**Product**
A soft pneumatic sleeve that presses patterns of touch into the back of the forearm, with its own worn air supply.

**Who and why**
We run touch studies for clients and build and repair our own study equipment. Volunteers must move freely while they feel single presses, strokes and squeezes. We need 20 sets a year.

**Touch**
- Eight separately controlled press points, centres at least 30 mm apart on the skin, spread over at least 100 mm of forearm length
- Each point: 22 N working force, 40 N peak, 7 mm into a soft arm, strokes at up to 200 mm/s
- Two full presses a second in total, at working force
- 100,000 presses per point

**Wear**
- Forearm girth 150 to 190 mm toward the wrist, 220 to 250 mm toward the elbow
- Sleeve at most 215 mm long; air supply at most 55 mm thick over everything
- Whole set under 550 g
- No hose or cable to the room; commands by radio
- Bare skin, sweat, indoors at 10 to 35 °C; the sleeve is washed between studies

**Power**
- One hour at one press a second, on 2.5 W average
- Charges overnight through USB-C

**Safety**
- Loss of power releases every press
- Pressure stays limited if the electronics fail
- The free hand finds the stop with the arm up or down

**Cost and making**
- Materials and bought parts under $600 a set; no tooling that 20 sets cannot pay for
- Our workshop has sewing machines, a laser cutter, resin and powder printers, a small mill and lathe, sheet-metal tools and an electronics bench. Suppliers cover knitting, moulding, castings, machining, circuit boards and catalogue parts.

# The design

**What 40 N asks of something soft**

The press sets the air pressure. A 25 mm chamber has 491 mm² of area, so 1.3 bar gives 64 N on a perfect piston. A soft pouch works with only part of its area. I count on about two thirds at 1.3 bar, or 40 N, and about half at 0.84 bar, or 22 N. Both are estimates until a pouch has pressed on a load cell.

Something must take the reaction. A rigid shell round the forearm would do it, but it would need several sizes and would sit badly on a tapering arm. I close a ring instead: a stiff textile cap behind each pouch, a stiff band, and a strap round the far side of the arm. Two pouches at 40 N load it most at the elbow end, where they lie 30° either side of the middle: 40 × cos 30° = 35 N in each side of that ring. I allow 45 N. The strap folds back through a wire loop, so its tail carries half, about 22 N. At the largest setting 17 mm of 25 mm tape still grips: 4.2 cm² at an assumed 7 N/cm² is 30 N.

**Eight points on a narrow arm**

Four stations at 37 mm pitch span 111 mm. Two pouches at each station lie 34 mm apart on the skin at the wrist end and 37 mm at the elbow end. One row of eight, even at the 30 mm that the brief allows, would need 7 × 30 + 25 = 235 mm over its chambers, longer than the whole sleeve may be. With cuffs and edging the sleeve is 192 mm long.

**A pouch that returns by itself**

Film bladders welded from sheet are cheap, but have no spring to flatten them. Moulded silicone has one, but a closed chamber needs a lost core or a seam. I estimate $150 a pair at this volume, and four pairs would use up the whole $600. So I print the pouches in pure silicone resin of 50 Shore A, two on a solid neck, with the stubs downward so that the chambers drain.

The faces are 2 mm thick. The rim is rounded to 2 mm inside and 4 mm outside, so the wall stays 2 mm all round and the rim unrolls instead of hinging. I estimate about 40% strain at 1.3 bar, against 400% or more at break. That is why I choose silicone for the 100,000 presses, but only cycling will prove it.

A free pouch would swell on both faces. The outer knit is therefore heat-set with fusible yarn into stiff caps, while a very soft rib knit of 0.12 N/mm covers the skin side. At 7 mm that membrane takes only 0.8 N of the push.

**Knit that can be sewn and washed**

One knit with every zone in it would have the fewest seams, but it ties the softest and stiffest zones to one machine and one programme. I buy only the outer blank. The three inner panels, two flaps and eight membranes are cut flat and sewn while the pockets are empty. Each pocket has a 30 mm slit at both ends, through which the 29 mm pouches go in last and come out before washing. Behind the arm the free edges of the two flaps reach 88° past each other, which is 38 mm at the wrist strap, so they still lap at 190 mm girth.

**Air carried on the arm**

A supply at the waist would need about a metre of hose for each pouch. At 1.6 mm bore that is 2 cm³ of dead volume beside a chamber that holds about 3.4 cm³ inflated. I put the supply on the upper arm, on its inner side, where it does not catch on doorways.

The chest then lies against the lid. The lid has no vents, and the power button sits 1.5 mm below its face. Twenty screened slots open through the front, rear and end walls. A stop button on the front wall would lie between arm and chest when the arm hangs, so it has a mount of its own on the front of the arm band, and stands 5.4 mm out of its collar for the free hand.

The band runs through this mount as it does through the supply's saddle, so the mount can be slid to the front of any arm. Even on an arm 20 mm slimmer than drawn, the band's folded tail ends about 20 mm short of it. A thin cable joins the switch to the board. If it tears, pumps and valves lose their current. A crushed cable could bridge the switch, so the stop is tried before each session. A crush during one would still defeat the stop. This stays open: a resistor at the switch must let the board tell a short from a closed switch.

A press takes about 6 cm³ of free air. The pressure pump gives 2.5 l/min unloaded and stalls at 1.5 bar, so about 15 cm³/s remain at 0.95 bar: 2.5 presses a second. The pump alone is too slow for a crisp stroke, so the manifold contains a tank. Tank and ducts hold about 19 cm³, which at 1.3 bar fill one pouch to about 0.9 bar.

Each pouch has its own three-way valve. Without current it opens the pouch to a gallery that blows off through an umbrella valve; a small vacuum pump then draws the pouch flat. A ninth valve lowers the tank's pressure for gentle touch and empties it when power is lost. A mechanical relief valve opens at 1.4 bar.

The manifold is printed in tough resin, because its passages bend and cross in ways that drills cannot follow. The housing, lid, cell cover and stop mount are printed in PA12, with 2 mm housing walls and pilot holes for tapping screws. Moulds for these would never pay back at 20 sets. Valves, pumps, fittings, switches, webbing and hoses are catalogue parts.

Both pumps lie in foam under cable ties, which keeps their buzz from the arm. A 1 Ah cell stores 3.7 Wh. At one press a second the pressure pump runs 40% of the time, or 1.2 W; with the vacuum pump, valves and electronics I estimate 2.5 W.

**Hoses across a bending elbow**

Eight silicone hoses, 3 mm outside, run in side channels to the elbow cuff, where thread tacks them to the knit. They end in one plug, keyed by two cut corners. A clamp plate squeezes each hose wall from 0.58 to 0.35 mm over its barb. At the pouch, a 3.8 mm barb stretches the stub's 3 mm bore, and a crimped ferrule locks it without glue, since most glues do not hold silicone.

**Building and repairing it**

The sewing comes first, then pouches, hoses, clamp and plug. Manifold, valves and pumps are joined on the bench and lowered into the housing together, followed by cell, cover, board and lid. The stop's cable is led out through the front wall before the lid goes on, then soldered to its switch, which is glued into the mount. The arm band is threaded through saddle and mount. Two screws outside the housing release the sleeve without opening the supply. Before washing, the hoses are pulled off through the slits and the pouches come out. That is slow, but it needs only hand tools.

**Check against the brief**

- Press points: met. Eight, 34 to 37 mm apart (at least 30), over 111 mm (at least 100).
- 22 N, 40 N and 7 mm: to be tested. The tank alone reaches only 0.9 bar, so a peak press waits about a second for the pump. How far the caps give at 40 N must be measured too.
- 200 mm/s: not shown. It needs 6 cm³ through valve and hose in 35 ms, which is tight, and the full 7 mm takes 1.3 bar, which the tank alone does not reach. Tank volume, tank pressure and bores must be worked out again before release, then tested.
- Two presses a second: met by calculation, at 2.5. All eight together start at about 0.4 bar and need about 1.5 s to reach working pressure.
- 100,000 presses: to be tested.
- Girth: met by calculation, 137 to 214 mm (150 to 190 asked) and 201 to 278 mm (220 to 250 asked).
- Sleeve length: met, 192 mm of the 215 allowed.
- Supply thickness: met, 49 mm against 55, from the saddle's edges to the lid's screw heads. Those heads stand 2.1 mm proud toward the chest, and the box holds a hanging arm about 42 mm off the chest. Whether volunteers still move freely must be tried on wearers; if not, the supply must go elsewhere on the arm.
- Mass: not yet shown. The model comes to about 495 g against 550 g, above the 440 g I had budgeted, and lacks the board's small parts; the first set must be weighed.
- No tether: met, everything is worn. Radio commands: the circuit has a radio controller, which isn't in the model yet; to be tested.
- Sweat, temperature and washing: the board is varnished and the pouches come out; to be tested in use.
- One hour on 2.5 W: 3.7 Wh gives 1.5 h on paper; the draw is to be tested. With both pumps running all the time it lasts about 40 minutes.
- Charging: met by calculation, about 4 h at 0.25 A through USB-C.
- Release without power, pressure limit: provided by valves that need no current; to be tested on each set.
- Stop within reach: to be tested on wearers, without looking, arm raised and arm hanging. The button stands on the front of the arm band, clear of the chest and of the band's folded tail.
- Cost: not costed, so $600 a set stays open until every part is priced. Printed pouches, flat-cut textiles and catalogue parts serve it. No piece needs a mould. The outer knit needs a former, a workshop tool that I print hollow in PA12 to the shape of the knit's inner face; all sets have one size, so they share it. The fusible yarn must melt at about 120 °C, well below the 180 °C or so at which PA12 does.

design.py (build123d, millimetres) builds the pieces and their assembly, and ends with product, the parts list, where each made piece names the folder of its shop programs. Its other words: bodies: what moves as one, the first standing still; joins: how the copies of a body hold; joints: a tree, each at 0 in the pose drawn; holds_by: the pair that keeps a setting, or hand, or load; cables: drawn only; order: each copy with the way it comes from, and how far; show: about six seconds of the product at work; stands: false if it is held, hung or bolted down; flexes: a piece that bends as the hinge; in_place: wound, tied or threaded where it sits; yearly: how many are made in a year; spec: the ratings, loads, sizes and flows of such a product; turn: leaves its place by turning; drives: what moves each axis; tools: tool points with their payload; tolerances: datums, sizes and fits that matter, by piece. Part 1 of 3:

FILE: design.py
"""Knitted pneumatic haptic forearm sleeve: eight air pouches that press into the forearm, and their air supply on the upper arm."""

from functools import cache
from itertools import pairwise
from math import asin, atan, atan2, copysign, cos, degrees, exp, hypot, radians, sin, sqrt, tan

from build123d import *


# Sleeve. x runs from the wrist edge to the elbow edge; angles go round the forearm from the middle of the array (z) toward y.
LENGTH = 188
PITCH = 37
STATIONS = [40 + PITCH * k for k in range(4)]
WRIST_R, TAPER = 21.3, 0.092  # the skin's radius at the wrist edge, and its growth for each mm
SLANT = degrees(atan(TAPER))
ROW_ARC = 24  # from the middle of the array to a pouch's centre, over the caps
STROKE = 7

# Pouches, printed in silicone, which outlasts an acrylate rubber under their repeated stretching
CHAMBER_D, CHAMBER_RIM, CHAMBER_MID = 25, 4.3, 2.4
CHAMBER_EDGE = 2  # the rim is round, and no thicker than the faces, so that all of it unrolls as the pouch swells
POUCH_WALL = 2
POUCH_R, POUCH_H, POUCH_EDGE = CHAMBER_D / 2 + POUCH_WALL, CHAMBER_RIM + 2 * POUCH_WALL, CHAMBER_EDGE + POUCH_WALL
DISH = (CHAMBER_RIM - CHAMBER_MID) / 2
DISH_R = ((CHAMBER_D / 2 - CHAMBER_EDGE) ** 2 + DISH**2) / (2 * DISH) - CHAMBER_EDGE  # the chamber has its full height at the crest of that round
NECK_W, NECK_H, NECK_EDGE = 9.5, 6.8, 2.5
STUB_D, STUB_BORE = 6.4, 3
ELBOW_ARC, ELBOW_H = 24, 3.6  # the elbow's corner: from the pouch's centre, and over the inner knit
ELBOW_BODY, ELBOW_LEG, LEG_NECK, LEG_CREST = 4, 5, 2.9, 3.8  # the leg in the stub is barbed for tube of 1/8 inch bore
FERRULE_L, FERRULE_T = 3, 0.2
HOSE_BARB, FEED_BARB = dict(crest=2.2, neck=1.7, bore=1.2), dict(crest=2.8, neck=2.2, bore=1.6)  # for tube of 1/16 and 3/32 inch bore
BARB_L = 5

INNER_T, OUTER_T = 1, 1.2
INNER_SPAN, INNER_WRAP, PANEL_SEAM = (18, 186), 176, 34
PANELS = {-1: (-INNER_WRAP, -PANEL_SEAM), 0: (-PANEL_SEAM, PANEL_SEAM), 1: (PANEL_SEAM, INNER_WRAP)}
FLAP_WRAP, TONGUE_WRAP = (152, 208), (120, 204)  # the closing flap and the inner flap
WINDOW_D, MEMBRANE_D, MEMBRANE_GAP = 26, 36, 1  # a membrane laps its window by 5 mm, and stays clear of its neighbours
SLIT_L, SLIT_W, SLIT_ANGLE = 30, 2, 93  # the openings at both ends of each pocket, beside the hoses
OPENING = 23  # the outer knit's long edges lie this far behind the arm's axis
SEAMS = [x - PITCH / 2 for x in STATIONS] + [STATIONS[-1] + PITCH / 2]
GROOVE_W, GROOVE_DEPTH, CUFF_STEP = 2.2, 1.1, 5  # each flank of a flex strip, and the rise to the elbow cuff
STAND_OFF = [(0, 6), (SEAMS[0], 2.2), (STATIONS[0], GROOVE_DEPTH), (SEAMS[-1], GROOVE_DEPTH), (SEAMS[-1] + CUFF_STEP, 3.2), (LENGTH, 3.2)]
CUFF_SAG = 3  # the wrist cuff hangs loose
EARS = [(0, 122, 7.5), (LENGTH, 118, 6.5)]  # cuff corners that stand up: x, angle, height
EAR_L, EAR_W = 15, 13
CHANNEL_H, CHANNEL_WAVE, CHANNEL_SKIRT = [(STATIONS[0], 5), (STATIONS[-1], 6.8)], 0.8, 8  # it swells as the hoses gather
CAP_R, CAP_H, CAP_EDGE, CAP_DRAFT, CAP_DISH, CAP_FOOT = 15.6, POUCH_H + 0.1, 2.6, 4, 0.5, 0.9
WAIST_W, TENT_W, TENT_SLOPE, BLEND = NECK_W + 0.2, STUB_D + 1, 38, 2
CAP_DROP = [(-40, 0.6), (-16, 0.6), (-12, 0), (13, 0), (22, 1.3), (25, 2.4), (28, 5)]  # from a cap's centre outward, and how far the crown falls
NECK_RIBS, RIB_PITCH, FURROW_W, FURROW_DEPTH = 6, 2.2, 1, 0.35  # the rib knit over each waist
CREASE_OFF, CREASE_CLEAR, CUFF_LINE, CUFF_WRAP = 3, 12, SEAMS[0] - 1.5, 116  # the creases beside each flex strip, which end short of the caps, and the one round the wrist cuff
CHANNEL_SEAM = 102  # the angle of the seam that closes each hose channel
EDGING_D = 2.2

# Straps, and the band round the upper arm
STRAP_W, STRAP_T, STRAP_LIFT = 25, 1, 0.3
STRAP_SKEW, STRAP_SHIFT = 7, 2  # a straight tape lies askew on the tapering arm
LOOP_ANGLES, STRAP_ROOTS = (159, 151, 126, 120), (257, 258, 256, 258)
LOOP_WIRE, LOOP_SPAN = 2.5, 9
TAIL_FOOT, TAIL_CREST, TAIL_BENDS, TAIL_LIFT = 254, 274, (5, 8), 0.6  # the spare length of each tail runs up onto the hose channel
TUCK_ANGLES, TUCK_TURN, TUCK_R, TUCK_RAMP = {0: 227, 1: 235}, 250, 1.5, 3.5  # on a slim arm the ends of the two tails nearest the wrist are folded under, back to these angles
TAB_R, TAB_L = 40, 17
BAND_R, BAND_W, BAND_T = 51, 50, 1.5
BAND_LOOP_ANGLE, BAND_LOOP_WIRE, BAND_LOOP_SPAN = 68, 3, 13
BAND_HEM, BAND_TAIL = 32, 115  # degrees that its two ends are folded back
PATCH_L, PATCH_T = 40, 1  # the hook tape under its tail
FOLD_PLAY, FOLD_RISE = 0.05, 0.1

# Hoses: the middle of each ribbon of four, from the centre of the elbow cuff
HOSE_D, HOSE_BORE, HOSE_PITCH = 3, 1.6, 3.15
UPPER_RUN = [(10, -29, 29), (20, -37, 19), (32, -41, 3), (46, -38, -15), (57, -27, -31), (63, -11, -40)]
UPPER_BOW = [1, 5, 9, 9, 4, 1]  # the outermost hose swings wider
LOWER_RUN = [(15, 3, -42), (30, -1, -44), (44, -3, -44), (58, -2, -46)]
LOWER_SAG = [0.7, 1.2, 0.7, 0.1]  # its hoses hang at different heights
BUNDLE_RUN = [(69, 7, -43), (76, 22, -39), (76, 43, -30), (70, 60, -13)]  # behind the elbow
FAN_L = 16
TIE_W, TIE_T, TIE_HEAD = 2.5, 1, (5, 3.6, 4.7)

# Supply unit, on the inner side of the upper arm, below the armpit. x runs up the arm, away from the hose wall at BOX_X, y backward, and z away from the arm, toward the chest
BOX_X, BOX_L, BOX_W, BOX_H, BOX_CORNER, WALL = -14, 140, 80, 34, 6, 2
BOX_MIDDLE, BOX_END = BOX_X + BOX_L / 2, BOX_X + BOX_L
LIP_H, LIP_T, FIT, PLAY = 2, 1.2, 0.3, 0.6
BOSS_D, INSERT_L, SCREW_HOLE, SCREW_ROOM, BOND = 7, 4, 2.9, 7, 0.1
SCREW_D, INSERT_D, VALVE_SCREW_D, VALVE_INSERT_D = 2.5, 3.5, 2, 3
PLUG_SCREW, SCREW_HEAD = 16, (4.7, 1.4)
TAPPING_L, TAPPING_POINT, TAPPING_HEAD, PILOT_D, PILOT_ROOM = 12, 2, (4.8, 2.1), 0.8 * SCREW_D, 0.8  # ten screws form their own threads in the nylon housing
LID_SCREWS = [(x, y) for x in (BOX_X + BOX_CORNER, BOX_END - BOX_CORNER) for y in (BOX_CORNER - BOX_W / 2, BOX_W / 2 - BOX_CORNER)]
BAND_X, SADDLE_W, CHEEK_T, REST_EDGE = 46, 48, 2.5, 0.8
EYE_X, EYE_Z, EYE_OUT, EYE_D, EYE_T, EYE_PAD = 32, 17, 6, 9, 4, 12
VENT_W, VENT_L, VENT_PITCH, VENTS = 1.6, 14, 4, 5
SIDE_VENTS, VENT_Z, END_VENT = [(10, -1), (10, 1), (99, 1)], 20, (18.5, BOX_H / 2)  # x, and front or rear wall; none faces the chest, the board or the pump's intake
MESH_L, MESH_W, MESH_T, MESH_CORNER = 24, 20, 0.5, 2
VALVE_X, VALVE_L, VALVE_W, VALVE_H, VALVE_PITCH = 11.5, 31, 7, 12, 7.3
VALVE_YS = [VALVE_PITCH * (n - 3.5) for n in range(9)]  # a valve for each pouch, then the tank's vent valve
PORT_X, PORT_PITCH, PORT_D = 23.5, 4, 1.6  # vacuum, outlet and pressure port, in this order along x
VALVE_SCREW_XS = (-9.5, 9.5)
SEAT_Z, SEAT_D, POPPET_D, POPPET_L, POPPET_LIFT = 4.5, 4.4, 2.4, 2, 1
MANIFOLD_X, MANIFOLD_END, MANIFOLD_H, BED_YS = BOX_X + WALL + FIT, 37, 12, (-30, 37.4)
VALVE_Z = WALL + MANIFOLD_H
MANIFOLD_SCREWS, LUG_W, LUG_H, LUG_HOLE, MANIFOLD_STOPS = [(33, -33.8), (3, 33.8)], 7.6, 4.5, 3.1, (-9, 31)
LUG_Z = VALVE_Z - LUG_H
TANK_END, TANK_W, TANK_FLOOR, TANK_TOP, TANK_SIDE, TANK_CORNER = VALVE_X - 1.5, 58, 9.5, BOX_H - 1, 2.5, 1.5
TANK_ROOMS, WEB_T, WEB_HOLE, PLUG_D, PLUG_L = 4, 1.2, 5, 3, 4
TANK_X, ROOM_PITCH = (MANIFOLD_X + TANK_END) / 2, (TANK_W - 2 * TANK_SIDE + WEB_T) / TANK_ROOMS
ROOM_YS = [ROOM_PITCH * (n - (TANK_ROOMS - 1) / 2) for n in range(TANK_ROOMS)]
RELIEF_OFF = 3  # from the tank's side wall
RELIEF_AT, DRAIN_AT = (TANK_X, TANK_SIDE - TANK_W / 2 + RELIEF_OFF, TANK_TOP), (TANK_X, ROOM_YS[-1], TANK_TOP)
RELIEF_D, RELIEF_L, RELIEF_SEAT, RELIEF_ROOM, RELIEF_RIB, RELIEF_PLAY = 5.5, 7.3, 1.5, 4.2, 0.8, 0.08
GALLERY_D, GALLERY_Z, OUTLET_Z, PASSAGE_D, DUCT_Y = 3, 9, 5, 2, 3 * VALVE_PITCH
UMBRELLA_AT, UMBRELLA_D, UMBRELLA_H, UMBRELLA_STEM, UMBRELLA_SEAT = (PORT_X - PORT_PITCH, -35, WALL + MANIFOLD_H / 2), 10, 1.4, 1.8, 1.5
BLOW_HOLES, BLOW_CIRCLE, BLOW_ROOM = 6, 5.6, 8.4
FEED_Z = 7.5
PRESSURE_FEED, VACUUM_FEED, SENSOR_TAP = (DUCT_Y, FEED_Z), (0, OUTLET_Z), (-DUCT_Y, FEED_Z)  # y and z
SPIGOT_D, SPIGOT_L, COLLAR_D, COLLAR_L, LEAD_IN = 3, 4, 4.5, 2, 0.5
FEED_X = MANIFOLD_END + COLLAR_L
GASKET_L, GASKET_W, GASKET_T, GASKET_SEAT, GASKET_ROOM = 13, 5, 2, 1.5, 0.45  # squeezed by a quarter
GASKET_BLEND, SEAT_BAND = 0.5, 0.2  # the round between two rings, and how far a pocket's depth may stray
HOSE_PLUG_L, HOSE_PLUG_W, HOSE_PLUG_H, HOSE_PLUG_KEY, HOSE_PLUG_PLAY = 7.5, 55, 10, 3, 0.5
CLAMP_L, CLAMP_H, CLAMP_SEAT = 11, 8, 5
CLAMP_ENTRY, CLAMP_GRIP, CLAMP_GUIDE, CLAMP_MOUTH = 3.8, 2.9, 3.2, 4.2  # each bore, from the plug outward
OUTLET_PITCH, FACE_Z, HOSE_PLUG_SCREWS, PLUG_GASKET_ROOM = 5, 6.6, (-23, 23), 0.6
OUTLET_YS = [OUTLET_PITCH * (n - 3.5) for n in range(8)]
PUMP_AT, PUMP_D, PUMP_HEAD_L, MOTOR_D, MOTOR_L = (57, 22.5, 18.5), 27, 27, 24.4, 31
STOP_T, STOP_GAP = 3.1, 1
PAD_L, PAD_W, PAD_T = 24, 14, 2
CUSHION_X, CUSHION_L, CUSHION_GAP, CUSHION_R = 99, 24, 10, MOTOR_D / 2 + 0.75 * PAD_T  # foam round the motor, squeezed by a quarter
PUMP_TIE_XS, CRADLE_L, CRADLE_H, TIE_TURN = (CUSHION_X - 7, CUSHION_X + 7), 8, 10, 45
VACUUM_AT, VACUUM_W, VACUUM_H, VACUUM_HEAD_L, VACUUM_MOTOR_L = (62, -4, WALL + PAD_T + 6.5), 21, 13, 23, 19
VACUUM_MOTOR_D, VACUUM_MOTOR_H, VACUUM_MOTOR_X = 15.5, 12, VACUUM_AT[0] + VACUUM_HEAD_L + VACUUM_MOTOR_L / 2
WRAP_L, WRAP_T, WRAP_CORNER, WRAP_GAP = 18, 1, 2.8, 30  # foam round the vacuum pump's motor, and the degrees that it leaves open at one corner
NEST_W, NEST_H, NEST_CORNER = VACUUM_MOTOR_D + 1.5 * WRAP_T, VACUUM_MOTOR_H + 1.5 * WRAP_T, WRAP_CORNER + 0.75 * WRAP_T  # it is squeezed by a quarter
NEST_CHEEK, NEST_TOP, NEST_BRIDGE = 1.5, 7.5, 1
VACUUM_TIE_XS = (VACUUM_MOTOR_X - 6.5, VACUUM_MOTOR_X + 6.5)  # the first lies at the pump's centre of mass
FILTER_X, FILTER_L, FILTER_ARC, FILTER_RIM, FRAME_T, FELT_T = PUMP_AT[0] + 11, 20, 16, 3, 1, 0.5
NOZZLE_L, TUBE_D, TUBE_BORE = 6, 4, 2
CELL_AT, CELL_L, CELL_W, CELL_H = (53.5, -27, WALL + PAD_T), 52, 20, 10
BAY_XS, BAY_T, BAY_Z, LEAD_GAP = (51.4, 108.8), 1.3, CELL_AT[2] + CELL_H + 1.1, 10  # the cell may swell by a tenth
BAY_Y = CELL_AT[1] + CELL_W / 2 + PLAY + BAY_T
COVER_T, COVER_RIBS = 1.2, (63, 102)
BOARD_Z, BOARD_T = 19.4, 1.6
BOARD_OUTLINE = [(46, -37.5), (114, -37.5), (114, 7), (55.5, 7), (55.5, 36.5), (46, 36.5)]
BOARD_SCREWS = [(49.5, -33.5), (50.5, 32.5), (110.5, -33.5), (110.5, -15)]
HOUSING_SCREWS = [(LID_SCREWS, BOX_H, WALL), (BOARD_SCREWS, BOARD_Z, BOARD_T), (MANIFOLD_SCREWS, LUG_Z, LUG_H)]  # places, the bosses' height, and the thickness held
BOARD_REST, BOARD_HOLE, BOARD_CORNER = (54, 7), 2.7, 1
SENSOR_W, SENSOR_H, SENSOR_NOZZLE_D, SENSOR_NOZZLE_L, SENSOR_CARD = 7, 3.2, 3, 5, (1, 12.6, 10)
SOCKET_X, SOCKET_PITCH = 50.5, 5.5
VALVE_SOCKETS = [(SOCKET_X, y) for y in (*VALVE_YS[:4], *(VALVE_YS[4] + SOCKET_PITCH * n for n in range(5)))]
PUMP_SOCKETS, CELL_SOCKET_AT, SENSOR_SOCKET_AT = {"vacuum pump": (110, -6), "pressure pump": (110, 2.5)}, (110, -24.25), (57.3, -13.7)
VALVE_SOCKET = dict(pins=2, pitch=1.25, wide=4.25, deep=3.2, high=4.2, mated=5.4, hole=0.5, shift=0.45)  # Molex PicoBlade 53047 and 51021
SENSOR_SOCKET = dict(VALVE_SOCKET, pins=4, wide=6.75)
STOP_SOCKET = dict(VALVE_SOCKET, pins=3, wide=5.5)  # its middle pin is idle: no valve's plug fits it
PUMP_SOCKET = dict(pins=2, pitch=2, wide=5.9, deep=4.5, high=6, mated=7.5, hole=0.75, shift=-0.55)  # JST B2B-PH-K and PHR-2
CELL_SOCKET = dict(pins=3, pitch=2.5, wide=10, deep=3.8, high=6, mated=8.1, hole=0.95, shift=-0.3)  # JST B3B-EH-A and EHR-3
STOP_SOCKET_AT, POWER_AT, LAMP_AT, USB_X = (94, -29), (94, -14), (84, -21), 79
SWITCH_W, SWITCH_H, SWITCH_STEM, SWITCH_OUT, SWITCH_TRAVEL, SWITCH_PIN, SWITCH_ROW, SWITCH_HOLE = 7, 7.2, 3, 12, 2.5, 2.54, 5, 0.9
BUTTON_D, BUTTON_PLAY, BUTTON_SOCKET, SKIRT_W, SKIRT_L = 10, 0.8, (SWITCH_STEM + 0.2, 2), 10.4, 7.4
BUTTON_SINK, BUTTON_WELL = 1.5, 14  # the power button lies below the lid's face, in a well that a fingertip enters and the chest does not
BUTTON_TOP = BOX_H + WALL - BUTTON_SINK - BOARD_Z - BOARD_T
STOP_D, STOP_L, STOP_GRIP, STOP_Z = 8, 10, 0.05, 6
MOUNT_W, MOUNT_D, MOUNT_H, MOUNT_BORE, PIN_ROOM = 24, 16, 20.6, 11, 6  # the stop switch stands in a mount on the front of the arm band, where neither chest nor tail covers its button
STOP_CABLE_D, STOP_CABLE_Z = 1.6, 30
USB_W, USB_H, USB_Z = 13.5, 7.5, BOARD_Z + BOARD_T + 1.6  # room for a USB-C plug's body
SEAL_L, SEAL_LAP, SEAL_ROOM, RAIL_T, RAIL_LIP = 29, 2.5, 1.8, 1.2, 1  # the charging window's cover, squeezed by a tenth under its lips
SEAL_W, STUD_X, STUD_D, STUD_HEAD = USB_H + 2 * SEAL_LAP, 15.5, 3, 4.4
USB_Y, USB_LEG_X, USB_LEG_YS, USB_SLOT = BOARD_OUTLINE[0][1] + 3.4, 4.32, (3, -0.8), (1.2, 0.6)  # GCT USB4125

# Carabiner: x along its gate, y toward its spine; the centres and radii of its bends
HOOK_BENDS = [((38, 8), 8), ((36, 20), 7.5), ((-4, 12), 6), ((-6, 6), 6)]
HOOK_D, GATE_D, GATE_L = 5, 4.2, 32
GATE_PIVOT, GATE_SWING, TONGUE_L, TONGUE_W, TONGUE_T, GATE_GAP = 2.8, 25, 4.5, 3, 1.6, 0.2
HOOK_EYE, HOOK_TURN, HOOK_PIVOT = (31, 26.6), -8, (34, 13.3)

AXIS_Z, TILT, ROLL = 51, 3.4, 21.5
SLEEVE = Pos(0, 0, AXIS_Z) * Rot(0, TILT, 0) * Rot(90 + ROLL, 0, 0) * Pos(-LENGTH, 0, 0)
BAND_AT, ARM_RISE, ARM_SPLAY, SUPPLY_TURN = (113, 43, AXIS_Z + 95), 61, 19, 7
UPPER_ARM = Pos(*BAND_AT) * Rot(0, -ARM_RISE, 0) * Rot(0, 0, ARM_SPLAY) * Rot(-90, 0, 0)
BOX_R = BAND_R + BAND_T / 2 + FIT
SUPPLY = UPPER_ARM * Rot(-SUPPLY_TURN, 0, 0) * Pos(-BAND_X, 0, BOX_R)


def skin(x):
    return WRIST_R + TAPER * x


def floor(x):
    """Radius of the inner knit's outer face, on which pouches and hoses lie."""
    return skin(x) + INNER_T


def spot(x, angle, r):
    return Vector(x, r * sin(radians(angle)), r * cos(radians(angle)))


def seat(x, angle):
    """A frame on the inner knit: x along the sleeve, z away from the skin."""
    return Rot(-angle, 0, 0) * Pos(x, 0, floor(x)) * Rot(0, -SLANT, 0)


def placed(frame, *point):
    return (frame * Pos(*point)).position


def aimed(frame, *way):
    return placed(frame, *way) - frame.position


def between(rows, x):
    for (x0, a), (x1, b) in pairwise(rows):
        if x <= x1:
            break
    return a + (b - a) * min(max((x - x0) / (x1 - x0), 0), 1)


def eased(t):
    t = min(max(t, 0), 1)
    return t * t * (3 - 2 * t)


def blended(a, b):
    return max(a, b) + max(BLEND - abs(a - b), 0) ** 2 / (4 * BLEND)


def row_angle(x):
    return degrees(ROW_ARC / (floor(x) + POUCH_H + OUTER_T))


def beyond(x, arc):
    """The angle that lies so far outward from a pouch's centre."""
    return row_angle(x) + degrees(arc / (floor(x) + POUCH_H / 2))


def elbow_frame(x, side):
    """At an elbow's corner: x along the hose, z into the stub."""
    corner = placed(seat(x, side * beyond(x, ELBOW_ARC)), 0, 0, ELBOW_H)
    mouth = placed(seat(x, side * beyond(x, CHAMBER_D / 2)), 0, 0, POUCH_H / 2)
    inward, along = (mouth - corner).normalized(), aimed(seat(x, side * beyond(x, ELBOW_ARC)), 1, 0, 0)
    return Location(Plane(corner, along - inward * along.dot(inward), inward))


def former_radius(x, angle):
    """The inside of the outer knit, without the caps: cuffs, bands, flex strips and hose channels."""
    r, high = floor(x), between(STAND_OFF, x)
    inside, outside = beyond(max(x, STATIONS[0]), ELBOW_ARC), beyond(STATIONS[0], ELBOW_ARC)
    skirt = degrees(CHANNEL_SKIRT / r)
    wide = between([(STATIONS[1], 2.2), (STATIONS[2], 1.1)], x) if angle > 0 else 1.1
    channel = eased((abs(angle) - inside) / skirt + 1.15) * eased((outside - abs(angle)) / (wide * skirt) + 1.1)
    channel *= eased((x - SEAMS[0]) / (PITCH * 0.4)) * eased((LENGTH - x) / (LENGTH - SEAMS[-1]))
    high += channel * (between(CHANNEL_H, x) + CHANNEL_WAVE * cos(radians(360 * (x - STATIONS[0] - 3) / PITCH)) - high)
    high -= sum(GROOVE_DEPTH * max(1 - abs(x - seam) / GROOVE_W, 0) for seam in SEAMS[1:])
    high += sum(h * max(1 - (at - x if at else x) / EAR_L, 0) ** 2 * exp(-(((angle - turn) / EAR_W) ** 2)) for at, turn, h in EARS)
    return r + high - CUFF_SAG * max(1 - x / STATIONS[0], 0) * cos(radians(angle - 90 - ROLL))


def knit_spot(x, angle, out):
    """A point of the former, or so far outside it."""
    r = former_radius(x, angle)
    lean = (former_radius(x, angle + 0.5) - former_radius(x, angle - 0.5)) / radians(1) / r
    flare = (former_radius(x + 0.5, angle) - former_radius(x - 0.5, angle)) * (not EAR_L < x < SEAMS[-1] + 1)
    return spot(x, angle, r + out * hypot(1, lean, flare))


def knit_section(x, out):
    points = [knit_spot(x, angle, out) for angle in range(-168, 169, 4)]
    return Wire([Edge.make_spline(points, parameters=list(range(len(points)))), Edge.make_line(points[-1], points[0])])


def cap_curves(x, angle, out):
    """Across a dumbbell: flared feet, drafted flanks, round shoulders and a dished crown."""
    turn = radians(abs(angle) - row_angle(x))
    arc = turn * (floor(x) + POUCH_H / 2)
    crown = CAP_H - between(CAP_DROP, arc)

    def half_width(inset, high):
        y, r = (floor(x) + max(high, POUCH_H / 2)) * sin(turn), CAP_R - inset
        disc = sqrt(r * r - y * y) if abs(y) < r else 0
        if turn < 0:
            return blended(disc, WAIST_W / 2 - inset)
        slope = radians(TENT_SLOPE)
        tent = disc if y < r * sin(slope) else (r - y * sin(slope)) / cos(slope)
        return blended(tent, TENT_W / 2 - inset)

    def flank(way):
        at = x + way * half_width(CAP_EDGE / 4, 0)
        knee = former_radius(at, angle) - floor(at) + CAP_FOOT
        start = min(blended(10 * (knee - crown + CAP_EDGE) / CAP_EDGE, CAP_DRAFT / 6) * 6, 50)  # where the shoulder's arc begins
        levels = [(CAP_EDGE - (CAP_EDGE + out) * cos(radians(a)), crown - CAP_EDGE + (CAP_EDGE + out) * sin(radians(a))) for a in (start, start / 2 + 45, 90)]
        drop, toe = max(levels[0][1] - knee - out * tan(radians(22.5)), 0.2), CAP_FOOT + out + 1
        inset, high = levels[0][0] - drop * tan(radians(start)), levels[0][1] - drop
        return [placed(seat(x, angle), way * half_width(*level), 0, level[1]) for level in [(inset - toe, -4), (inset - toe, high - toe), (inset, high), *levels]]

    left, right = flank(-1), flank(1)
    middle = placed(seat(x, angle), 0, 0, crown + out - CAP_DISH * max(1 - (arc / (CHAMBER_D / 2)) ** 2, 0) ** 2)
    curves = [Edge.make_spline(points, parameters=[0, 1, 2]) for points in (left[3:], [left[5], middle, right[5]], right[:2:-1])]
    curves += [Edge.make_bezier(*points) for points in (right[3:0:-1], left[1:4])]  # the knit would pucker in a sharp corner
    return [*curves, *(Edge.make_line(*ends) for ends in pairwise([*right[1::-1], *left[:2]]))]


def knit_body(out, past):
    """The heat-setting former (out = 0), or the knit's outside; it runs on past both ends."""
    breaks = [-past, SEAMS[0], *(seam + d for seam in SEAMS[1:] for d in (-GROOVE_W, 0, GROOVE_W if seam < SEAMS[-1] else CUFF_STEP)), LENGTH + past]
    zones = []
    for x0, x1 in pairwise(breaks):
        count = max(round((x1 - x0) / 4.5), 1)
        zones.append(Solid.make_loft([knit_section(x0 + (x1 - x0) * i / count, out) for i in range(count + 1)]))
    caps = []
    for x in STATIONS:
        reach = beyond(x, CAP_DROP[-1][0])
        caps.append(Solid.make_loft([Wire(cap_curves(x, reach * i / 30, out)) for i in range(-30, 31)]))
    with BuildPart() as body:
        add(zones[0].fuse(*zones[1:], glue=True))
        add(caps)
    return body.part


def furrow(x, n):
    """One of the furrows of the rib knit that run across a waist."""
    angle = degrees(RIB_PITCH * (n - (NECK_RIBS - 1) / 2) / (floor(x) + CAP_H))
    left, crown, right = cap_curves(x, angle, OUTER_T + FURROW_W / 2 - FURROW_DEPTH)[:3]
    away = aimed(seat(x, angle), FURROW_W, 0, 0)
    with BuildPart() as line:
        with BuildLine() as path:
            Spline(left @ 0 - away, left @ 0.4, left @ 0.8, crown @ 0.2, crown @ 0.5, crown @ 0.8, right @ 0.2, right @ 0.6, right @ 1 + away)
        with BuildSketch(Plane(path.line @ 0, z_dir=path.line % 0)):
            Circle(FURROW_W / 2)
        sweep()
    return line.part


def crease(x, reach):
    """Where a stiff band meets a softer zone of the knit; it runs round the arm, so far to each side of the middle."""
    count = max(round(reach / 4), 4)
    with BuildPart() as line:
        with BuildLine() as path:
            Spline([knit_spot(x, reach * i / count, OUTER_T + FURROW_W / 2 - FURROW_DEPTH * (1 if abs(i) < count else -1)) for i in range(-count, count + 1)])
        with BuildSketch(Plane(path.line @ 0, z_dir=path.line % 0)):
            Circle(FURROW_W / 2)
        sweep()
    return line.part


def make_outer_knit():
    """Knitted in zones and heat-set on a former. Only the four bands with their caps hold a fusible strand, so they alone set stiff."""
    lines = [furrow(x, n) for x in STATIONS for n in range(NECK_RIBS)] + [crease(CUFF_LINE, CUFF_WRAP)]
    lines += [crease(x + way * (PITCH / 2 - CREASE_OFF), beyond(x, -CREASE_CLEAR)) for x in STATIONS for way in (-1, 1)]
    with BuildPart() as knit:
        add(knit_body(OUTER_T, 0))
        add(lines, mode=Mode.SUBTRACT)
        add(knit_body(0, 1), mode=Mode.SUBTRACT)
        split(bisect_by=Plane.XY.offset(-OPENING))
    return knit.part


def cone_strip(span, wrap, lift):
    """A layer of the inner knit's thickness, between two angles."""
    with BuildPart() as strip:
        with BuildSketch(Plane((0, 0, 0), (1, 0, 0), spot(0, wrap[1] - 90, 1))) as cut:
            Polygon(*[(x, skin(x) + lift + h) for x, h in ((span[0], 0), (span[1], 0), (span[1], INNER_T), (span[0], INNER_T))], align=None)
        revolve(cut.sketch, Axis.X, wrap[1] - wrap[0])
    return strip.part


def window(x, angle, d, lift):
    """A circle of the flat knit as it lies wrapped, carried through the knit toward the arm's axis."""
    middle = lift + INNER_T / 2
    rim = [(x + d / 2 * cos(radians(a)) * cos(radians(SLANT)), d / 2 * sin(radians(a))) for a in range(0, 360, 15)]
    rings = [Wire([Edge.make_spline([Vector(u, z * tan(s / (skin(u) + middle)), z) for u, s in rim], periodic=True, parameters=list(range(len(rim) + 1)))]) for z in (skin(x) / 2, skin(x) + 4)]
    return Solid.make_loft(rings, ruled=True).rotate(Axis.X, -angle)


def make_inner_knit(panel):
    """The panel between the two rows (0) or beside one (-1, 1); together they frame the membranes. A side panel has a slit into each pocket,
    with fused and bar-tacked ends, which stretches to let the actuator pair in and out, and gives the fingers a way to its hose."""
    with BuildPart() as knit:
        add(cone_strip(INNER_SPAN, PANELS[panel], 0))
        add([window(x, side * row_angle(x), WINDOW_D, 0) for x in STATIONS for side in (-1, 1) if side != -panel], mode=Mode.SUBTRACT)
        if panel:
            with BuildSketch(*(Plane(seat(x, panel * SLIT_ANGLE)) for x in STATIONS)):
                SlotOverall(SLIT_L, SLIT_W)
            extrude(amount=2 * INNER_T, both=True, mode=Mode.SUBTRACT)
    return knit.part


def make_closing_flap():
    """Sewn to one long edge of the inner knit, it lies over the other, under the straps."""
    return cone_strip(INNER_SPAN, FLAP_WRAP, INNER_T)


def make_inner_flap():
    """Sewn to the other long edge, it lies on the skin under the first. On the largest arms the two part, and the straps' plain backs span the gap; the loops stay off the skin."""
    return cone_strip(INNER_SPAN, TONGUE_WRAP, -INNER_T)


@cache
def make_membrane(k):
    """Very soft rib knit, 0.12 N/mm, that lets the pouch swell into the skin. It lies on the inner knit's skin side, and a zigzag stitch covers its edge."""
    x = STATIONS[k]
    with BuildPart() as membrane:
        add(cone_strip((x - PITCH / 2, x + PITCH / 2), (-50, 50), -INNER_T))
        add(window(x, 0, MEMBRANE_D, -INNER_T), mode=Mode.INTERSECT)
    return membrane.part


def lens(x, radius, half):
    """A disc that lies round the arm, dished on both faces; half is half of its height at the centre."""
    with BuildPart() as disc:
        Cylinder(radius, 40, rotation=(0, 0, 90))
        for way in (1, -1):
            high = POUCH_H / 2 + way * half
            bend = 1 / (1 / (floor(x) + high) - way / DISH_R)
            wide = radius + 1
            edge = high + way * (DISH_R - sqrt(DISH_R**2 - wide**2))
            with BuildSketch(Plane.XZ) as dish:
                with BuildLine():
                    ThreePointArc((-wide, edge), (0, high), (wide, edge))
                    Polyline((wide, edge), (wide, high - bend), (-wide, high - bend), (-wide, edge))
                make_face()
            axis = Axis((0, 0, high - bend), (1, 0, 0))
            revolve(dish.sketch.rotate(axis, 180), axis, mode=Mode.INTERSECT if way > 0 else Mode.SUBTRACT)
    return disc.part.solids().sort_by(Axis.Z)[-1]


def make_actuator_pair(k):
    """Two pouches on a solid neck, each with its own stub. The neck lies in the waist of the caps and the stubs in their tents, which centres the pouches."""
    x = STATIONS[k]
    seats = [seat(x, side * row_angle(x)) for side in (-1, 1)]  # printed to the curve of its place on the arm
    with BuildPart() as pouch:
        add(lens(x, POUCH_R, CHAMBER_MID / 2 + POUCH_WALL))
        fillet([e for e in pouch.edges() if e.length > 2 * POUCH_R], POUCH_EDGE)
    with BuildPart() as chamber:
        add(lens(x, CHAMBER_D / 2, CHAMBER_MID / 2))
        fillet([e for e in chamber.edges() if e.length > CHAMBER_D], CHAMBER_EDGE)
    neck = beyond(x, CHAMBER_EDGE / 2 - CHAMBER_D / 2)
    with BuildPart() as pair:
        with BuildSketch(Plane(seat(x, neck) * Pos(0, 0, POUCH_H / 2) * Rot(90, 0, 0))):
            RectangleRounded(NECK_W, NECK_H, NECK_EDGE)
        revolve(axis=Axis.X, revolution_arc=2 * neck)
        add([place * pouch.part for place in seats])
        mouths = [Plane(elbow_frame(x, side) * Pos(0, 0, ELBOW_BODY / 2)) for side in (-1, 1)]
        reach = ELBOW_ARC - CHAMBER_D / 2 - ELBOW_BODY / 2
        with BuildSketch(*mouths):
            Circle(STUB_D / 2)
        extrude(amount=reach)
        add([place * chamber.part for place in seats], mode=Mode.SUBTRACT)
        with BuildSketch(*mouths):
            Circle(STUB_BORE / 2)
        extrude(amount=reach + 1.5, mode=Mode.SUBTRACT)
    return pair.part


def make_edging(x):
    """The pale cord along a cuff's edge."""
    points = [knit_spot(x, angle, OUTER_T / 2) for angle in range(-168, 169, 3)]
    shift = Vector((EDGING_D / 2 - 0.2) * (1 if x else -1), 0, 0)
    with BuildPart() as cord:
        with BuildLine() as path:
            Spline([p + shift for p in points if p.Z > -OPENING])
        with BuildSketch(Plane(path.line @ 0, z_dir=path.line % 0)):
            Circle(EDGING_D / 2)
        sweep()
    return cord.part


def polar(r, angle):
    return Vector(r * cos(radians(angle)), r * sin(radians(angle)))


def wound(circles, first, last):
    """A tape's way round circles (centre, radius; clockwise if negative), between two angles on the outer ones: centre, radius, start and sweep of each arc."""
    ends = [first]
    for (a, ra), (b, rb) in pairwise(circles):
        heading = degrees(atan2((b - a).Y, (b - a).X) - asin((rb - ra) / (b - a).length))
        ends += [heading - copysign(90, ra), heading - copysign(90, rb)]
    ends.append(last)
    return [(centre, abs(r), start, copysign((end - start) * copysign(1, r) % 360, r)) for (centre, r), start, end in zip(circles, ends[::2], ends[1::2])]


def tape(arcs, thick, wide):
    with BuildPart() as part:
        with BuildSketch():
            with BuildLine():
                sides = [[[centre + polar(r + way * copysign(thick / 2, sweep), start + sweep * f) for f in (0, 0.5, 1)] for centre, r, start, sweep in arcs] for way in (1, -1)]
                for side in sides:
                    for points in side:
                        ThreePointArc(*points)
                    for before, after in pairwise(side):
                        Line(before[-1], after[0])
                Line(sides[0][0][0], sides[1][0][0])
                Line(sides[0][-1][-1], sides[1][-1][-1])
            make_face()
        extrude(amount=wide / 2, both=True)
    return part.part


def fold_r(wire, thick):
    return (wire + thick) / 2 + FOLD_PLAY


def bar_r(r, wire, thick):
    """How far from the arm's axis a loop's bars lie, on a tape of radius r."""
    return r + fold_r(wire, thick) + FOLD_RISE


def span_angle(r, span):
    return 2 * degrees(asin(span / 2 / r))


def strap_r(k):
    return floor(STATIONS[k]) + GROOVE_DEPTH + OUTER_T + STRAP_LIFT + STRAP_T / 2


def strap_frame(k):
    """x toward the middle of the array, z across the tape."""
    return SLEEVE * Pos(STATIONS[k] + STRAP_SHIFT, 0, 0) * Rot(0, STRAP_SKEW - 90, 0)


def loop_place(r, angle, span):
    return Rot(0, 0, angle + span_angle(r, span) / 2) * Pos(sqrt(r * r - span * span / 4), 0, 0)


def strap_way(k):
    r, bar, (hollow, round_) = strap_r(k), bar_r(strap_r(k), LOOP_WIRE, STRAP_T), TAIL_BENDS
    fold, over = polar(bar, LOOP_ANGLES[k] + span_angle(bar, LOOP_SPAN)), r + STRAP_T + FOLD_PLAY
    crest = former_radius(STATIONS[k] + STRAP_SHIFT, TAIL_CREST - 360) + OUTER_T + TAIL_LIFT + STRAP_T / 2
    foot, top = polar(over + hollow + FOLD_PLAY, TAIL_FOOT), polar(crest - round_, TAIL_CREST)
    circles = [(Vector(), -r), (fold, fold_r(LOOP_WIRE, STRAP_T))]
    if k not in TUCK_ANGLES:
        return wound([*circles, (Vector(), over), (foot, -hollow), (top, round_)], STRAP_ROOTS[k], TAIL_CREST + 10)
    # the tail is pressed down behind the loop, and steps up onto its own end, which is folded under
    tuck, layer, dip = TUCK_ANGLES[k], STRAP_T + FOLD_PLAY, over + TUCK_R + FOLD_PLAY
    circles += [(polar(dip, LOOP_ANGLES[k] + span_angle(bar, LOOP_SPAN + TUCK_RAMP)), -TUCK_R), (Vector(), over)]
    circles += [(polar(dip, tuck - span_angle(over, TUCK_RAMP)), -TUCK_R), (polar(over + layer - TUCK_R + FOLD_PLAY, tuck), TUCK_R), (Vector(), over + layer)]
    circles += [(foot, layer - hollow), (top + polar(round_ + TUCK_R, TUCK_TURN), TUCK_R), (foot, hollow), (Vector(), -over)]
    return wound(circles, STRAP_ROOTS[k], tuck)


def tab_way():
    centre, end = Vector(-bar_r(TAB_R, LOOP_WIRE, STRAP_T), 0), -degrees(TAB_L / TAB_R)
    return wound([(centre, TAB_R), (Vector(), -fold_r(LOOP_WIRE, STRAP_T)), (centre, -TAB_R - STRAP_T - FOLD_PLAY)], end, end)


def band_way():
    bar, fold, over = bar_r(BAND_R, BAND_LOOP_WIRE, BAND_T), fold_r(BAND_LOOP_WIRE, BAND_T), BAND_R + BAND_T + FOLD_PLAY
    second = BAND_LOOP_ANGLE + span_angle(bar, BAND_LOOP_SPAN)
    circles = [(Vector(), over), (polar(bar, BAND_LOOP_ANGLE), fold), (Vector(), -BAND_R), (polar(bar, second), fold), (Vector(), over + PATCH_T)]
    return wound(circles, BAND_LOOP_ANGLE - BAND_HEM, second + BAND_TAIL)


def patch_way():
    centre, tail, start, sweep = band_way()[-1]
    r = tail - (BAND_T + PATCH_T) / 2
    return [(centre, r, start + sweep - degrees(PATCH_L / r), degrees(PATCH_L / r))]


def make_strap(k):
    """Self-engaging hook-and-loop tape: rows of hooks and rows of loops alternate on its outer face, and its back is plain.
    It is sewn on at its root and folded outward through the loop, so that this face meets itself and grips at any setting. A spare end that is folded under grips itself too."""
    return tape(strap_way(k), STRAP_T, STRAP_W)


def make_loop_tab():
    return tape(tab_way(), STRAP_T, STRAP_W)


def make_arm_band():
    """Webbing with loop pile on its outer face. One end is folded round the band loop and box-stitched to itself; the other is pulled through and laid back."""
    return tape(band_way(), BAND_T, BAND_W)


def make_hook_patch():
    """Hook tape, sewn on the pile side of the band's tail: once the tail is folded back, its hooks face the pile."""
    return tape(patch_way(), PATCH_T, BAND_W)


def make_loop(wire, span, wide):
    with BuildPart() as loop:
        with BuildSketch(Plane.YZ, mode=Mode.PRIVATE) as outline:
            RectangleRounded(span, wide + 2 * wire, wire * 0.9)
        path = outline.sketch.wire()
        with BuildSketch(Plane(path @ 0, z_dir=path % 0)):
            Circle(wire / 2)
        sweep(path=path)
    return loop.part


def tubing(points, start, end, straight, d, bore):
    """A hose from one barb to the next, straight where it sits on them."""
    first, last = points[0] + start * straight[0], points[-1] - end * straight[1]
    path = Edge.make_spline([first, *points[1:-1], last], [start, end], scale=False)
    count = round(path.length / 4)
    frames = [Plane(points[0], z_dir=start)]
    for at, along in [*((path @ (i / count), path % (i / count)) for i in range(count + 1)), (points[-1], end)]:
        frames.append(Plane(at, frames[-1].x_dir - along * frames[-1].x_dir.dot(along), along))
    outside, inside = ([Wire.make_circle(size / 2, frame) for frame in frames] for size in (d, bore))
    walls = [face for rings in (outside, inside) for run in (rings[:2], rings[1:-1], rings[-2:]) for face in Shell.make_loft(run).faces()]
    with BuildPart() as hose:
        add(Solid(Shell([*walls, *(Face(outside[i], [inside[i]]) for i in (0, -1))])))
    return hose.part


def ribbon(run):
    """A frame at each inner point of a run round the elbow: x across the ribbon, y away from the arm."""
    frames = []
    for before, point, after in zip(run, run[1:], run[2:]):
        along = ((Vector(point) - Vector(before)).normalized() + (Vector(after) - Vector(point)).normalized()).normalized()
        frames.append(Location(Plane(Vector(point) + (0, 0, AXIS_Z), Vector(0, *point[1:]).cross(along), along)))
    return frames


def bundle_frames():
    fan = placed(SUPPLY, BOX_X - FAN_L, 0, FACE_Z) - (0, 0, AXIS_Z)
    return ribbon([tuple((Vector(UPPER_RUN[-1]) + Vector(LOWER_RUN[-1])) / 2), *BUNDLE_RUN, tuple(fan)])


def channel(n):
    """Pouch n (1 to 8): its pair, its side, and its valve."""
    k, side = (n - 1) % 4, 1 if n > 4 else -1
    return k, side, 2 * (3 - k) if side > 0 else 2 * k + 1


def hose_way(n):
    k, side, valve = channel(n)
    x, lane = STATIONS[k], (valve // 2 - 1.5) * HOSE_PITCH
    elbow, angle = SLEEVE * elbow_frame(x, side), side * beyond(x, ELBOW_ARC)
    points = [placed(elbow, ELBOW_BODY / 2, 0, 0)]
    points += [placed(SLEEVE, *spot(u, angle, floor(u) + HOSE_D / 2 + 0.2)) for u in range(x + 22, LENGTH - 2, 12)]
    leaving = placed(SLEEVE, *spot(LENGTH, side * beyond(sum(STATIONS) / 4, ELBOW_ARC), floor(LENGTH) + HOSE_D / 2)) - (0, 0, AXIS_Z)
    run, shifts = (UPPER_RUN, [(lane + bow * (k == 0), 0) for bow in UPPER_BOW]) if side > 0 else (LOWER_RUN, [(lane, lane * sag) for sag in LOWER_SAG])
    points += [placed(frame, *shift, 0) for frame, shift in zip(ribbon([tuple(leaving), *run, BUNDLE_RUN[0]]), shifts)]
    bundle = bundle_frames()
    points += [placed(frame, lane, -side * HOSE_PITCH / 2, 0) for frame in bundle[:-1]]
    points.append(placed(bundle[-1], (lane + OUTLET_YS[valve]) / 2, -side * HOSE_PITCH / 2, 0))
    points.append(placed(SUPPLY, MANIFOLD_X - HOSE_PLUG_L - COLLAR_L, OUTLET_YS[valve], FACE_Z))
    return points, aimed(elbow, 1, 0, 0), aimed(SUPPLY, 1, 0, 0)


def hose_length(n):
    return 5 * round(Edge.make_spline(hose_way(n)[0]).length / 5)


def make_hose(n):
    return tubing(*hose_way(n), (BARB_L + 0.5, CLAMP_L - COLLAR_L), HOSE_D, HOSE_BORE)


def make_hose_tie():
    wide, high = 3 * HOSE_PITCH + HOSE_D, HOSE_PITCH + HOSE_D
    with BuildPart() as tie:
        with BuildSketch():
            RectangleRounded(wide + 2 * TIE_T, high + 2 * TIE_T, HOSE_D / 2 + TIE_T)
            RectangleRounded(wide, high, HOSE_D / 2, mode=Mode.SUBTRACT)
        extrude(amount=TIE_W / 2, both=True)
        with Locations((0, (high + TIE_HEAD[1]) / 2, 0)):
            Box(*TIE_HEAD)
    return tie.part


def barb_outline(base, size):
    """Half of a hose barb along x, from its shoulder."""
    neck, crest = size["neck"] / 2, size["crest"] / 2
    return [(base, 0), (base, neck), (base + BARB_L / 2, neck), (base + BARB_L / 2, crest), (base + BARB_L, neck - 0.05), (base + BARB_L, 0)]

def make_elbow():
    """One barb for the hose, two for the pouch's stub."""
    base, crest, neck, barb = ELBOW_BODY / 2, LEG_CREST / 2, LEG_NECK / 2, (ELBOW_LEG - 1) / 2
    with BuildPart() as elbow:
        Box(ELBOW_BODY, ELBOW_BODY, ELBOW_BODY)
        chamfer(elbow.edges(), 0.5)
        with BuildSketch():
            Polygon(*barb_outline(ELBOW_BODY / 2, HOSE_BARB), align=None)
        revolve(axis=Axis.X)
        with BuildSketch(Plane.XZ):
            barbs = [point for z in (base + 1, base + 1 + barb) for point in ((neck, z), (crest, z), (crest, z + barb / 4))]
            Polygon((0, base), (neck, base), *barbs, (neck, base + ELBOW_LEG), (0, base + ELBOW_LEG), align=None)
        revolve(axis=Axis.Z)
        for plane in (Plane.XY, Plane.YZ):
            with BuildSketch(plane.offset(-HOSE_BARB["bore"] * 0.7)):
                Circle(HOSE_BARB["bore"] / 2 + 0.05 * (plane == Plane.XY))
            extrude(amount=ELBOW_BODY + BARB_L, mode=Mode.SUBTRACT)
    return elbow.part


def make_barb(size):
    with BuildPart() as barb:
        with BuildSketch():
            r = SPIGOT_D / 2 - 0.02
            Polygon((-SPIGOT_L, 0), (-SPIGOT_L, r - 0.3), (0.3 - SPIGOT_L, r), (0, r), (0, COLLAR_D / 2), (COLLAR_L, COLLAR_D / 2), *barb_outline(COLLAR_L, size)[1:], align=None)
            Rectangle(4 * BARB_L, size["bore"], mode=Mode.SUBTRACT)
        revolve(axis=Axis.X)
    return barb.part


def make_carabiner_frame():
    arcs = wound([(Vector(centre), r) for centre, r in HOOK_BENDS], -90, -90)
    corners = [[centre + polar(r, start + sweep * f) for f in (0, 0.5, 1)] for centre, r, start, sweep in arcs]
    with BuildPart() as frame:
        with BuildLine():
            Line((GATE_L, 0), corners[0][0])
            for points in corners:
                ThreePointArc(*points)
            for before, after in pairwise(corners):
                Line(before[-1], after[0])
            Line(corners[-1][-1], (0, 0))
        with BuildSketch(Plane.YZ.offset(GATE_L)):
            Circle(HOOK_D / 2)
        sweep()
        # the tongue on which the gate turns, and the nose that it shuts against
        with BuildSketch():
            with Locations((0, 0), (GATE_L, 0)):
                SlotOverall(2 * TONGUE_L, TONGUE_W)
        extrude(amount=TONGUE_T / 2, both=True)
    return frame.part


def make_carabiner_gate():
    with BuildPart() as gate:
        r, tip = HOOK_D / 2, GATE_L - GATE_GAP
        with BuildSketch():
            with BuildLine():
                Polyline((GATE_PIVOT, r), (6, r), (8, GATE_D / 2), (GATE_L - 7, GATE_D / 2), (GATE_L - 5, r), (tip, r), (tip, 0), (GATE_PIVOT - r, 0))
                RadiusArc((GATE_PIVOT - r, 0), (GATE_PIVOT, r), r)
            make_face()
        revolve(axis=Axis.X)
        slot = about(0, TONGUE_T + GATE_GAP)
        add([block((0, TONGUE_L + 1), (-r, r), slot), block((GATE_L - TONGUE_L - 1, GATE_L), (-r, TONGUE_W / 2), slot)], mode=Mode.SUBTRACT)
    return gate.part


def block(x, y, z):
    """A block between two x, two y and two z."""
    return Solid.make_box(x[1] - x[0], y[1] - y[0], z[1] - z[0], Plane((x[0], y[0], z[0])))


def rod(start, way, d, long):
    return Solid.make_cylinder(d / 2, long, Plane(start, z_dir=way))


def about(middle, size):
    return middle - size / 2, middle + size / 2


def arm_rest(wide):
    """Under the housing, and under the stop's mount: it lies on the arm, and the band runs through its tunnel."""
    rest, middle = BAND_R - BAND_T / 2 - FIT, Plane.YZ.offset(BAND_X + BAND_W / 2)
    with BuildPart() as part:
        with BuildSketch(middle):
            with Locations((0, -BOX_R / 4)):
                Rectangle(wide, BOX_R / 2)
            with Locations((0, -BOX_R)):
                Circle(rest - WALL, mode=Mode.SUBTRACT)
        extrude(amount=BAND_W / 2 + 0.5 + CHEEK_T, both=True)
        fillet([edge for edge in part.edges() if edge.center().Z < -WALL], REST_EDGE)
        with BuildSketch(middle):
            with Locations((0, -BOX_R / 4)):
                Rectangle(wide + 1, BOX_R / 2)
            with Locations((0, -BOX_R)):
                Circle(rest, mode=Mode.SUBTRACT)
        extrude(amount=BAND_W / 2 + 0.5, both=True, mode=Mode.SUBTRACT)
    return part.part


def hose_plug_outline(grow):
    """Across the hose plug, in y and z about its row of ports. Its two cut corners let it in one way only."""
    y, low = HOSE_PLUG_W / 2 + grow, WALL + HOSE_PLUG_PLAY - FACE_Z
    top = low + HOSE_PLUG_H + grow
    half = [(y, low - grow), (y, top - HOSE_PLUG_KEY), (y - HOSE_PLUG_KEY, top)]
    return [*half, *((-u, v) for u, v in half[::-1])]


def vent_planes():
    """On the walls' inner faces, looking out: the groups of slots in the side walls, then the one in the end wall."""
    sides = [Plane((x, side * (BOX_W / 2 - WALL), VENT_Z), (1, 0, 0), (0, side, 0)) for x, side in SIDE_VENTS]
    return [*sides, Plane((BOX_END - WALL, *END_VENT), (0, 1, 0), (1, 0, 0))]


def make_housing():
    """The floor, which lies against the arm, has no opening. Both pumps breathe the room inside, which twenty screened slots in the front, rear and end walls open to the air."""
    (px, py, pz), (vx, vy, vz) = PUMP_AT, VACUUM_AT
    pump_end, inside = px + PUMP_HEAD_L + MOTOR_L, BOX_W / 2 - WALL
    rest = arm_rest(SADDLE_W)
    with BuildPart() as housing:
        with BuildSketch():
            with Locations((BOX_MIDDLE, 0)):
                RectangleRounded(BOX_L, BOX_W, BOX_CORNER)
        extrude(amount=BOX_H)
        fillet(housing.faces().sort_by(Axis.Z)[0].edges(), WALL * 0.6)
        with BuildSketch(Plane.XY.offset(WALL)):
            with Locations((BOX_MIDDLE, 0)):
                RectangleRounded(BOX_L - 2 * WALL, BOX_W - 2 * WALL, BOX_CORNER - WALL)
            with Locations(*LID_SCREWS):
                Circle(BOX_CORNER - WALL + 0.5, mode=Mode.SUBTRACT)
        extrude(amount=BOX_H, mode=Mode.SUBTRACT)
        # the hose plug's window
        with BuildSketch(Plane.YZ.offset(BOX_X)):
            with Locations((0, FACE_Z)):
                Polygon(*hose_plug_outline(HOSE_PLUG_PLAY), align=None)
        extrude(amount=WALL, mode=Mode.SUBTRACT)
        chamfer(housing.faces().sort_by(Axis.X)[0].inner_wires()[0].edges(), LEAD_IN)
        add(rest)
        # posts under the board
        with BuildSketch(Plane.XY.offset(WALL)):
            with Locations(*BOARD_SCREWS):
                Circle(BOSS_D / 2)
            with Locations(BOARD_REST):
                Circle(WALL)
        extrude(amount=BOARD_Z - WALL)
        # bosses under the manifold's lugs, and the stops that hold it to the end wall
        add([rod((x, y, WALL), (0, 0, 1), BOSS_D, LUG_Z - WALL) for x, y in MANIFOLD_SCREWS])
        with BuildSketch(*(Plane.XZ.offset(-y) for y in MANIFOLD_STOPS)):
            with Locations((MANIFOLD_END + FIT, WALL)):
                Polygon((0, 0), (3 * WALL, 0), (2 * LEAD_IN, 2 * WALL), (0, 2 * WALL - 2 * LEAD_IN), align=None)
        extrude(amount=STOP_T, both=True)
        # cradles of the pressure pump, each with a tunnel for its tie, and end stops that it meets only in a fall
        for x in PUMP_TIE_XS:
            with BuildSketch(Plane.YZ.offset(x)):
                with Locations((py, WALL + CRADLE_H / 2)):
                    Rectangle(2 * (CUSHION_R - FIT), CRADLE_H)
                with Locations((py, pz)):
                    Circle(CUSHION_R, mode=Mode.SUBTRACT)
            extrude(amount=CRADLE_L / 2, both=True)
            add(block(about(x, TIE_W + 1), about(py, 2 * CUSHION_R), (WALL, WALL + TIE_T + FIT)), mode=Mode.SUBTRACT)
        add(block((px - STOP_GAP - STOP_T, px - STOP_GAP), (py + 6, inside), (WALL, pz - 1)))
        add(block((pump_end + STOP_GAP, pump_end + STOP_GAP + STOP_T), about(py, 10), (WALL, pz - 7)))
        # the vacuum pump's cradle, with a way under it for each tie, and its end stops
        with BuildSketch(Plane.YZ.offset(VACUUM_MOTOR_X)):
            with Locations((vy, (WALL + NEST_TOP) / 2)):
                Rectangle(NEST_W + 2 * NEST_CHEEK, NEST_TOP - WALL)
            with Locations((vy, vz)):
                RectangleRounded(NEST_W, NEST_H, NEST_CORNER, mode=Mode.SUBTRACT)
        extrude(amount=WRAP_L / 2, both=True)
        with BuildSketch(*(Plane.YZ.offset(x) for x in VACUUM_TIE_XS)):
            with Locations((vy, vz - NEST_H / 2 - NEST_BRIDGE - TIE_T - FIT)):
                RectangleRounded(NEST_W + 4 * TIE_T, NEST_H, 2 * TIE_T, align=(Align.CENTER, Align.MIN))
            with Locations((vy, vz - NEST_H / 2 - NEST_BRIDGE)):
                RectangleRounded(NEST_W - 2 * FIT, NEST_H, LEAD_IN, align=(Align.CENTER, Align.MIN), mode=Mode.SUBTRACT)
        extrude(amount=(TIE_W + LEAD_IN) / 2, both=True, mode=Mode.SUBTRACT)
        for x in (vx - STOP_GAP - STOP_T, vx + VACUUM_HEAD_L + VACUUM_MOTOR_L + STOP_GAP):
            add(block((x, x + STOP_T), about(vy, VACUUM_MOTOR_H), (WALL, NEST_TOP)))
        # the cell's bay, with a gap for its leads
        with BuildSketch(Plane.XY.offset(WALL)):
            with Locations((BAY_XS[0], -inside)):
                Rectangle(BAY_XS[1] - BAY_XS[0], BAY_Y + inside, align=Align.MIN)
            with Locations((BAY_XS[0] + BAY_T, -inside)):
                Rectangle(BAY_XS[1] - BAY_XS[0] - 2 * BAY_T, BAY_Y + inside - BAY_T, align=Align.MIN, mode=Mode.SUBTRACT)
            with Locations((BAY_XS[1], CELL_SOCKET_AT[1])):
                Rectangle(3 * BAY_T, LEAD_GAP, mode=Mode.SUBTRACT)
        extrude(amount=BAY_Z - WALL)
        # the carabiner's eye, on a wall that is thickened outward
        with BuildSketch(Plane.XZ.offset(BOX_W / 2)):
            with Locations((EYE_X, EYE_Z)):
                RectangleRounded(EYE_PAD, BOX_H - 2 * WALL, WALL)
        extrude(amount=WALL)
        fillet(housing.faces(Select.LAST).sort_by(Axis.Y)[0].edges(), REST_EDGE)
        with BuildSketch(Plane.YZ.offset(EYE_X)):
            with Locations((-BOX_W / 2 - EYE_OUT, EYE_Z)):
                Circle(EYE_D / 2 + EYE_T)
                Rectangle(EYE_OUT, EYE_D + 2 * EYE_T, align=(Align.MIN, Align.CENTER))
                Circle(EYE_D / 2, mode=Mode.SUBTRACT)
            with Locations((-BOX_W / 2, EYE_Z)):
                Rectangle(BOX_W, BOX_H, align=(Align.MIN, Align.CENTER), mode=Mode.SUBTRACT)
        extrude(amount=EYE_T / 2, both=True)
        # pilot holes with their lead-ins, and holes for the air, the charging plug and the stop's cable
        for spots, z, held in HOUSING_SCREWS:
            add([rod((x, y, z), (0, 0, -1), d, deep) for x, y in spots for d, deep in ((PILOT_D, TAPPING_L - held + PILOT_ROOM), (SCREW_HOLE, LEAD_IN))], mode=Mode.SUBTRACT)
        with BuildSketch(*vent_planes()):
            with GridLocations(VENT_PITCH, 0, VENTS, 1):
                SlotOverall(VENT_L, VENT_W, rotation=90)
        extrude(amount=WALL, mode=Mode.SUBTRACT)
        with BuildSketch(*vent_planes()):
            RectangleRounded(MESH_L + 2 * FIT, MESH_W + 2 * FIT, MESH_CORNER)
        extrude(amount=MESH_T, mode=Mode.SUBTRACT)
        with BuildSketch(Plane.XZ.offset(BOX_W / 2)):
            with Locations((USB_X, USB_Z)):
                RectangleRounded(USB_W, USB_H, 2)
        extrude(amount=-WALL, mode=Mode.SUBTRACT)
        add(rod((STOP_SOCKET_AT[0], -BOX_W / 2, STOP_CABLE_Z), (0, 1, 0), STOP_CABLE_D + PLAY, WALL), mode=Mode.SUBTRACT)
        # two lipped rails and a stud for the charging window's cover
        with BuildSketch(Plane.YZ.offset(USB_X)):
            with Locations((-BOX_W / 2, USB_Z)):
                RectangleRounded(2 * (SEAL_ROOM + RAIL_T), SEAL_W + 2 * (FIT + RAIL_T), RAIL_T)
                Rectangle(2 * SEAL_ROOM, SEAL_W + 2 * FIT, mode=Mode.SUBTRACT)
                Rectangle(BOX_W, SEAL_W - 2 * RAIL_LIP, mode=Mode.SUBTRACT)
                Rectangle(BOX_W, BOX_H, align=(Align.MIN, Align.CENTER), mode=Mode.SUBTRACT)
        extrude(amount=USB_W / 2, both=True)
        stud = Vector(USB_X - STUD_X, -BOX_W / 2, USB_Z)
        add([rod(stud, (0, -1, 0), STUD_D, GASKET_T), rod(stud - (0, GASKET_T, 0), (0, -1, 0), STUD_HEAD, RAIL_LIP)])
    return housing.part


def make_lid():
    """It faces the chest, which lies against it when the arm hangs: it has no vent, and no button stands out of it."""
    with BuildPart() as lid:
        with BuildSketch():
            with Locations((BOX_MIDDLE, 0)):
                RectangleRounded(BOX_L, BOX_W, BOX_CORNER)
        extrude(amount=WALL)
        fillet(lid.faces().sort_by(Axis.Z)[-1].edges(), WALL * 0.6)
        with BuildSketch():  # a lip on three sides: at the hose end the tank stands against the wall
            with Locations((BOX_MIDDLE, 0)):
                Rectangle(BOX_L - 2 * (WALL + FIT), BOX_W - 2 * (WALL + FIT))
            with Locations((BOX_MIDDLE - LIP_T, 0)):
                Rectangle(BOX_L - 2 * (WALL + FIT), BOX_W - 2 * (WALL + FIT + LIP_T), mode=Mode.SUBTRACT)
            with Locations(*LID_SCREWS):
                Rectangle(2 * BOX_CORNER, 2 * BOX_CORNER, mode=Mode.SUBTRACT)
        extrude(amount=-LIP_H)
        chamfer(lid.edges().group_by(Axis.Z)[0], FIT)
        with BuildSketch():
            with Locations(*LID_SCREWS):
                Circle(SCREW_HOLE / 2)
            with Locations(LAMP_AT):
                Circle(1)
        extrude(amount=WALL, mode=Mode.SUBTRACT)
        with Locations((*POWER_AT, WALL)):
            CounterSinkHole(BUTTON_D / 2 + BUTTON_PLAY, BUTTON_WELL / 2, WALL, 90)
    return lid.part


def passage(d, *points):
    """An air way that starts along x and bends at the inner points."""
    with BuildPart() as way:
        with BuildLine():
            FilletPolyline(*points, radius=GALLERY_D)
        with BuildSketch(Plane(points[0], z_dir=(1, 0, 0))):
            Circle(d / 2)
        sweep()
    return way.part


def relief_boss():
    """It grows out of the tank's side wall on a corbel of 45 degrees, so that each layer is printed on the one before, with no support inside the tank."""
    (x, y, top), wide = RELIEF_AT, RELIEF_D + 2 * RELIEF_SEAT
    back, front, seat_z = y - RELIEF_OFF - 1, y + wide / 2, top - RELIEF_L - RELIEF_SEAT
    with BuildPart() as boss:
        with BuildSketch(Plane.XY.offset(top)):
            with Locations((x, y - wide / 2)):
                SlotCenterToCenter(wide, wide, rotation=90)
        extrude(amount=TANK_FLOOR - top)
        with BuildSketch(Plane.YZ.offset(x)):
            Polygon((back, top), (back, seat_z - (front - back)), (front + 1, seat_z + 1), (front + 1, top), align=None)
        extrude(amount=wide, both=True, mode=Mode.INTERSECT)
    return boss.part
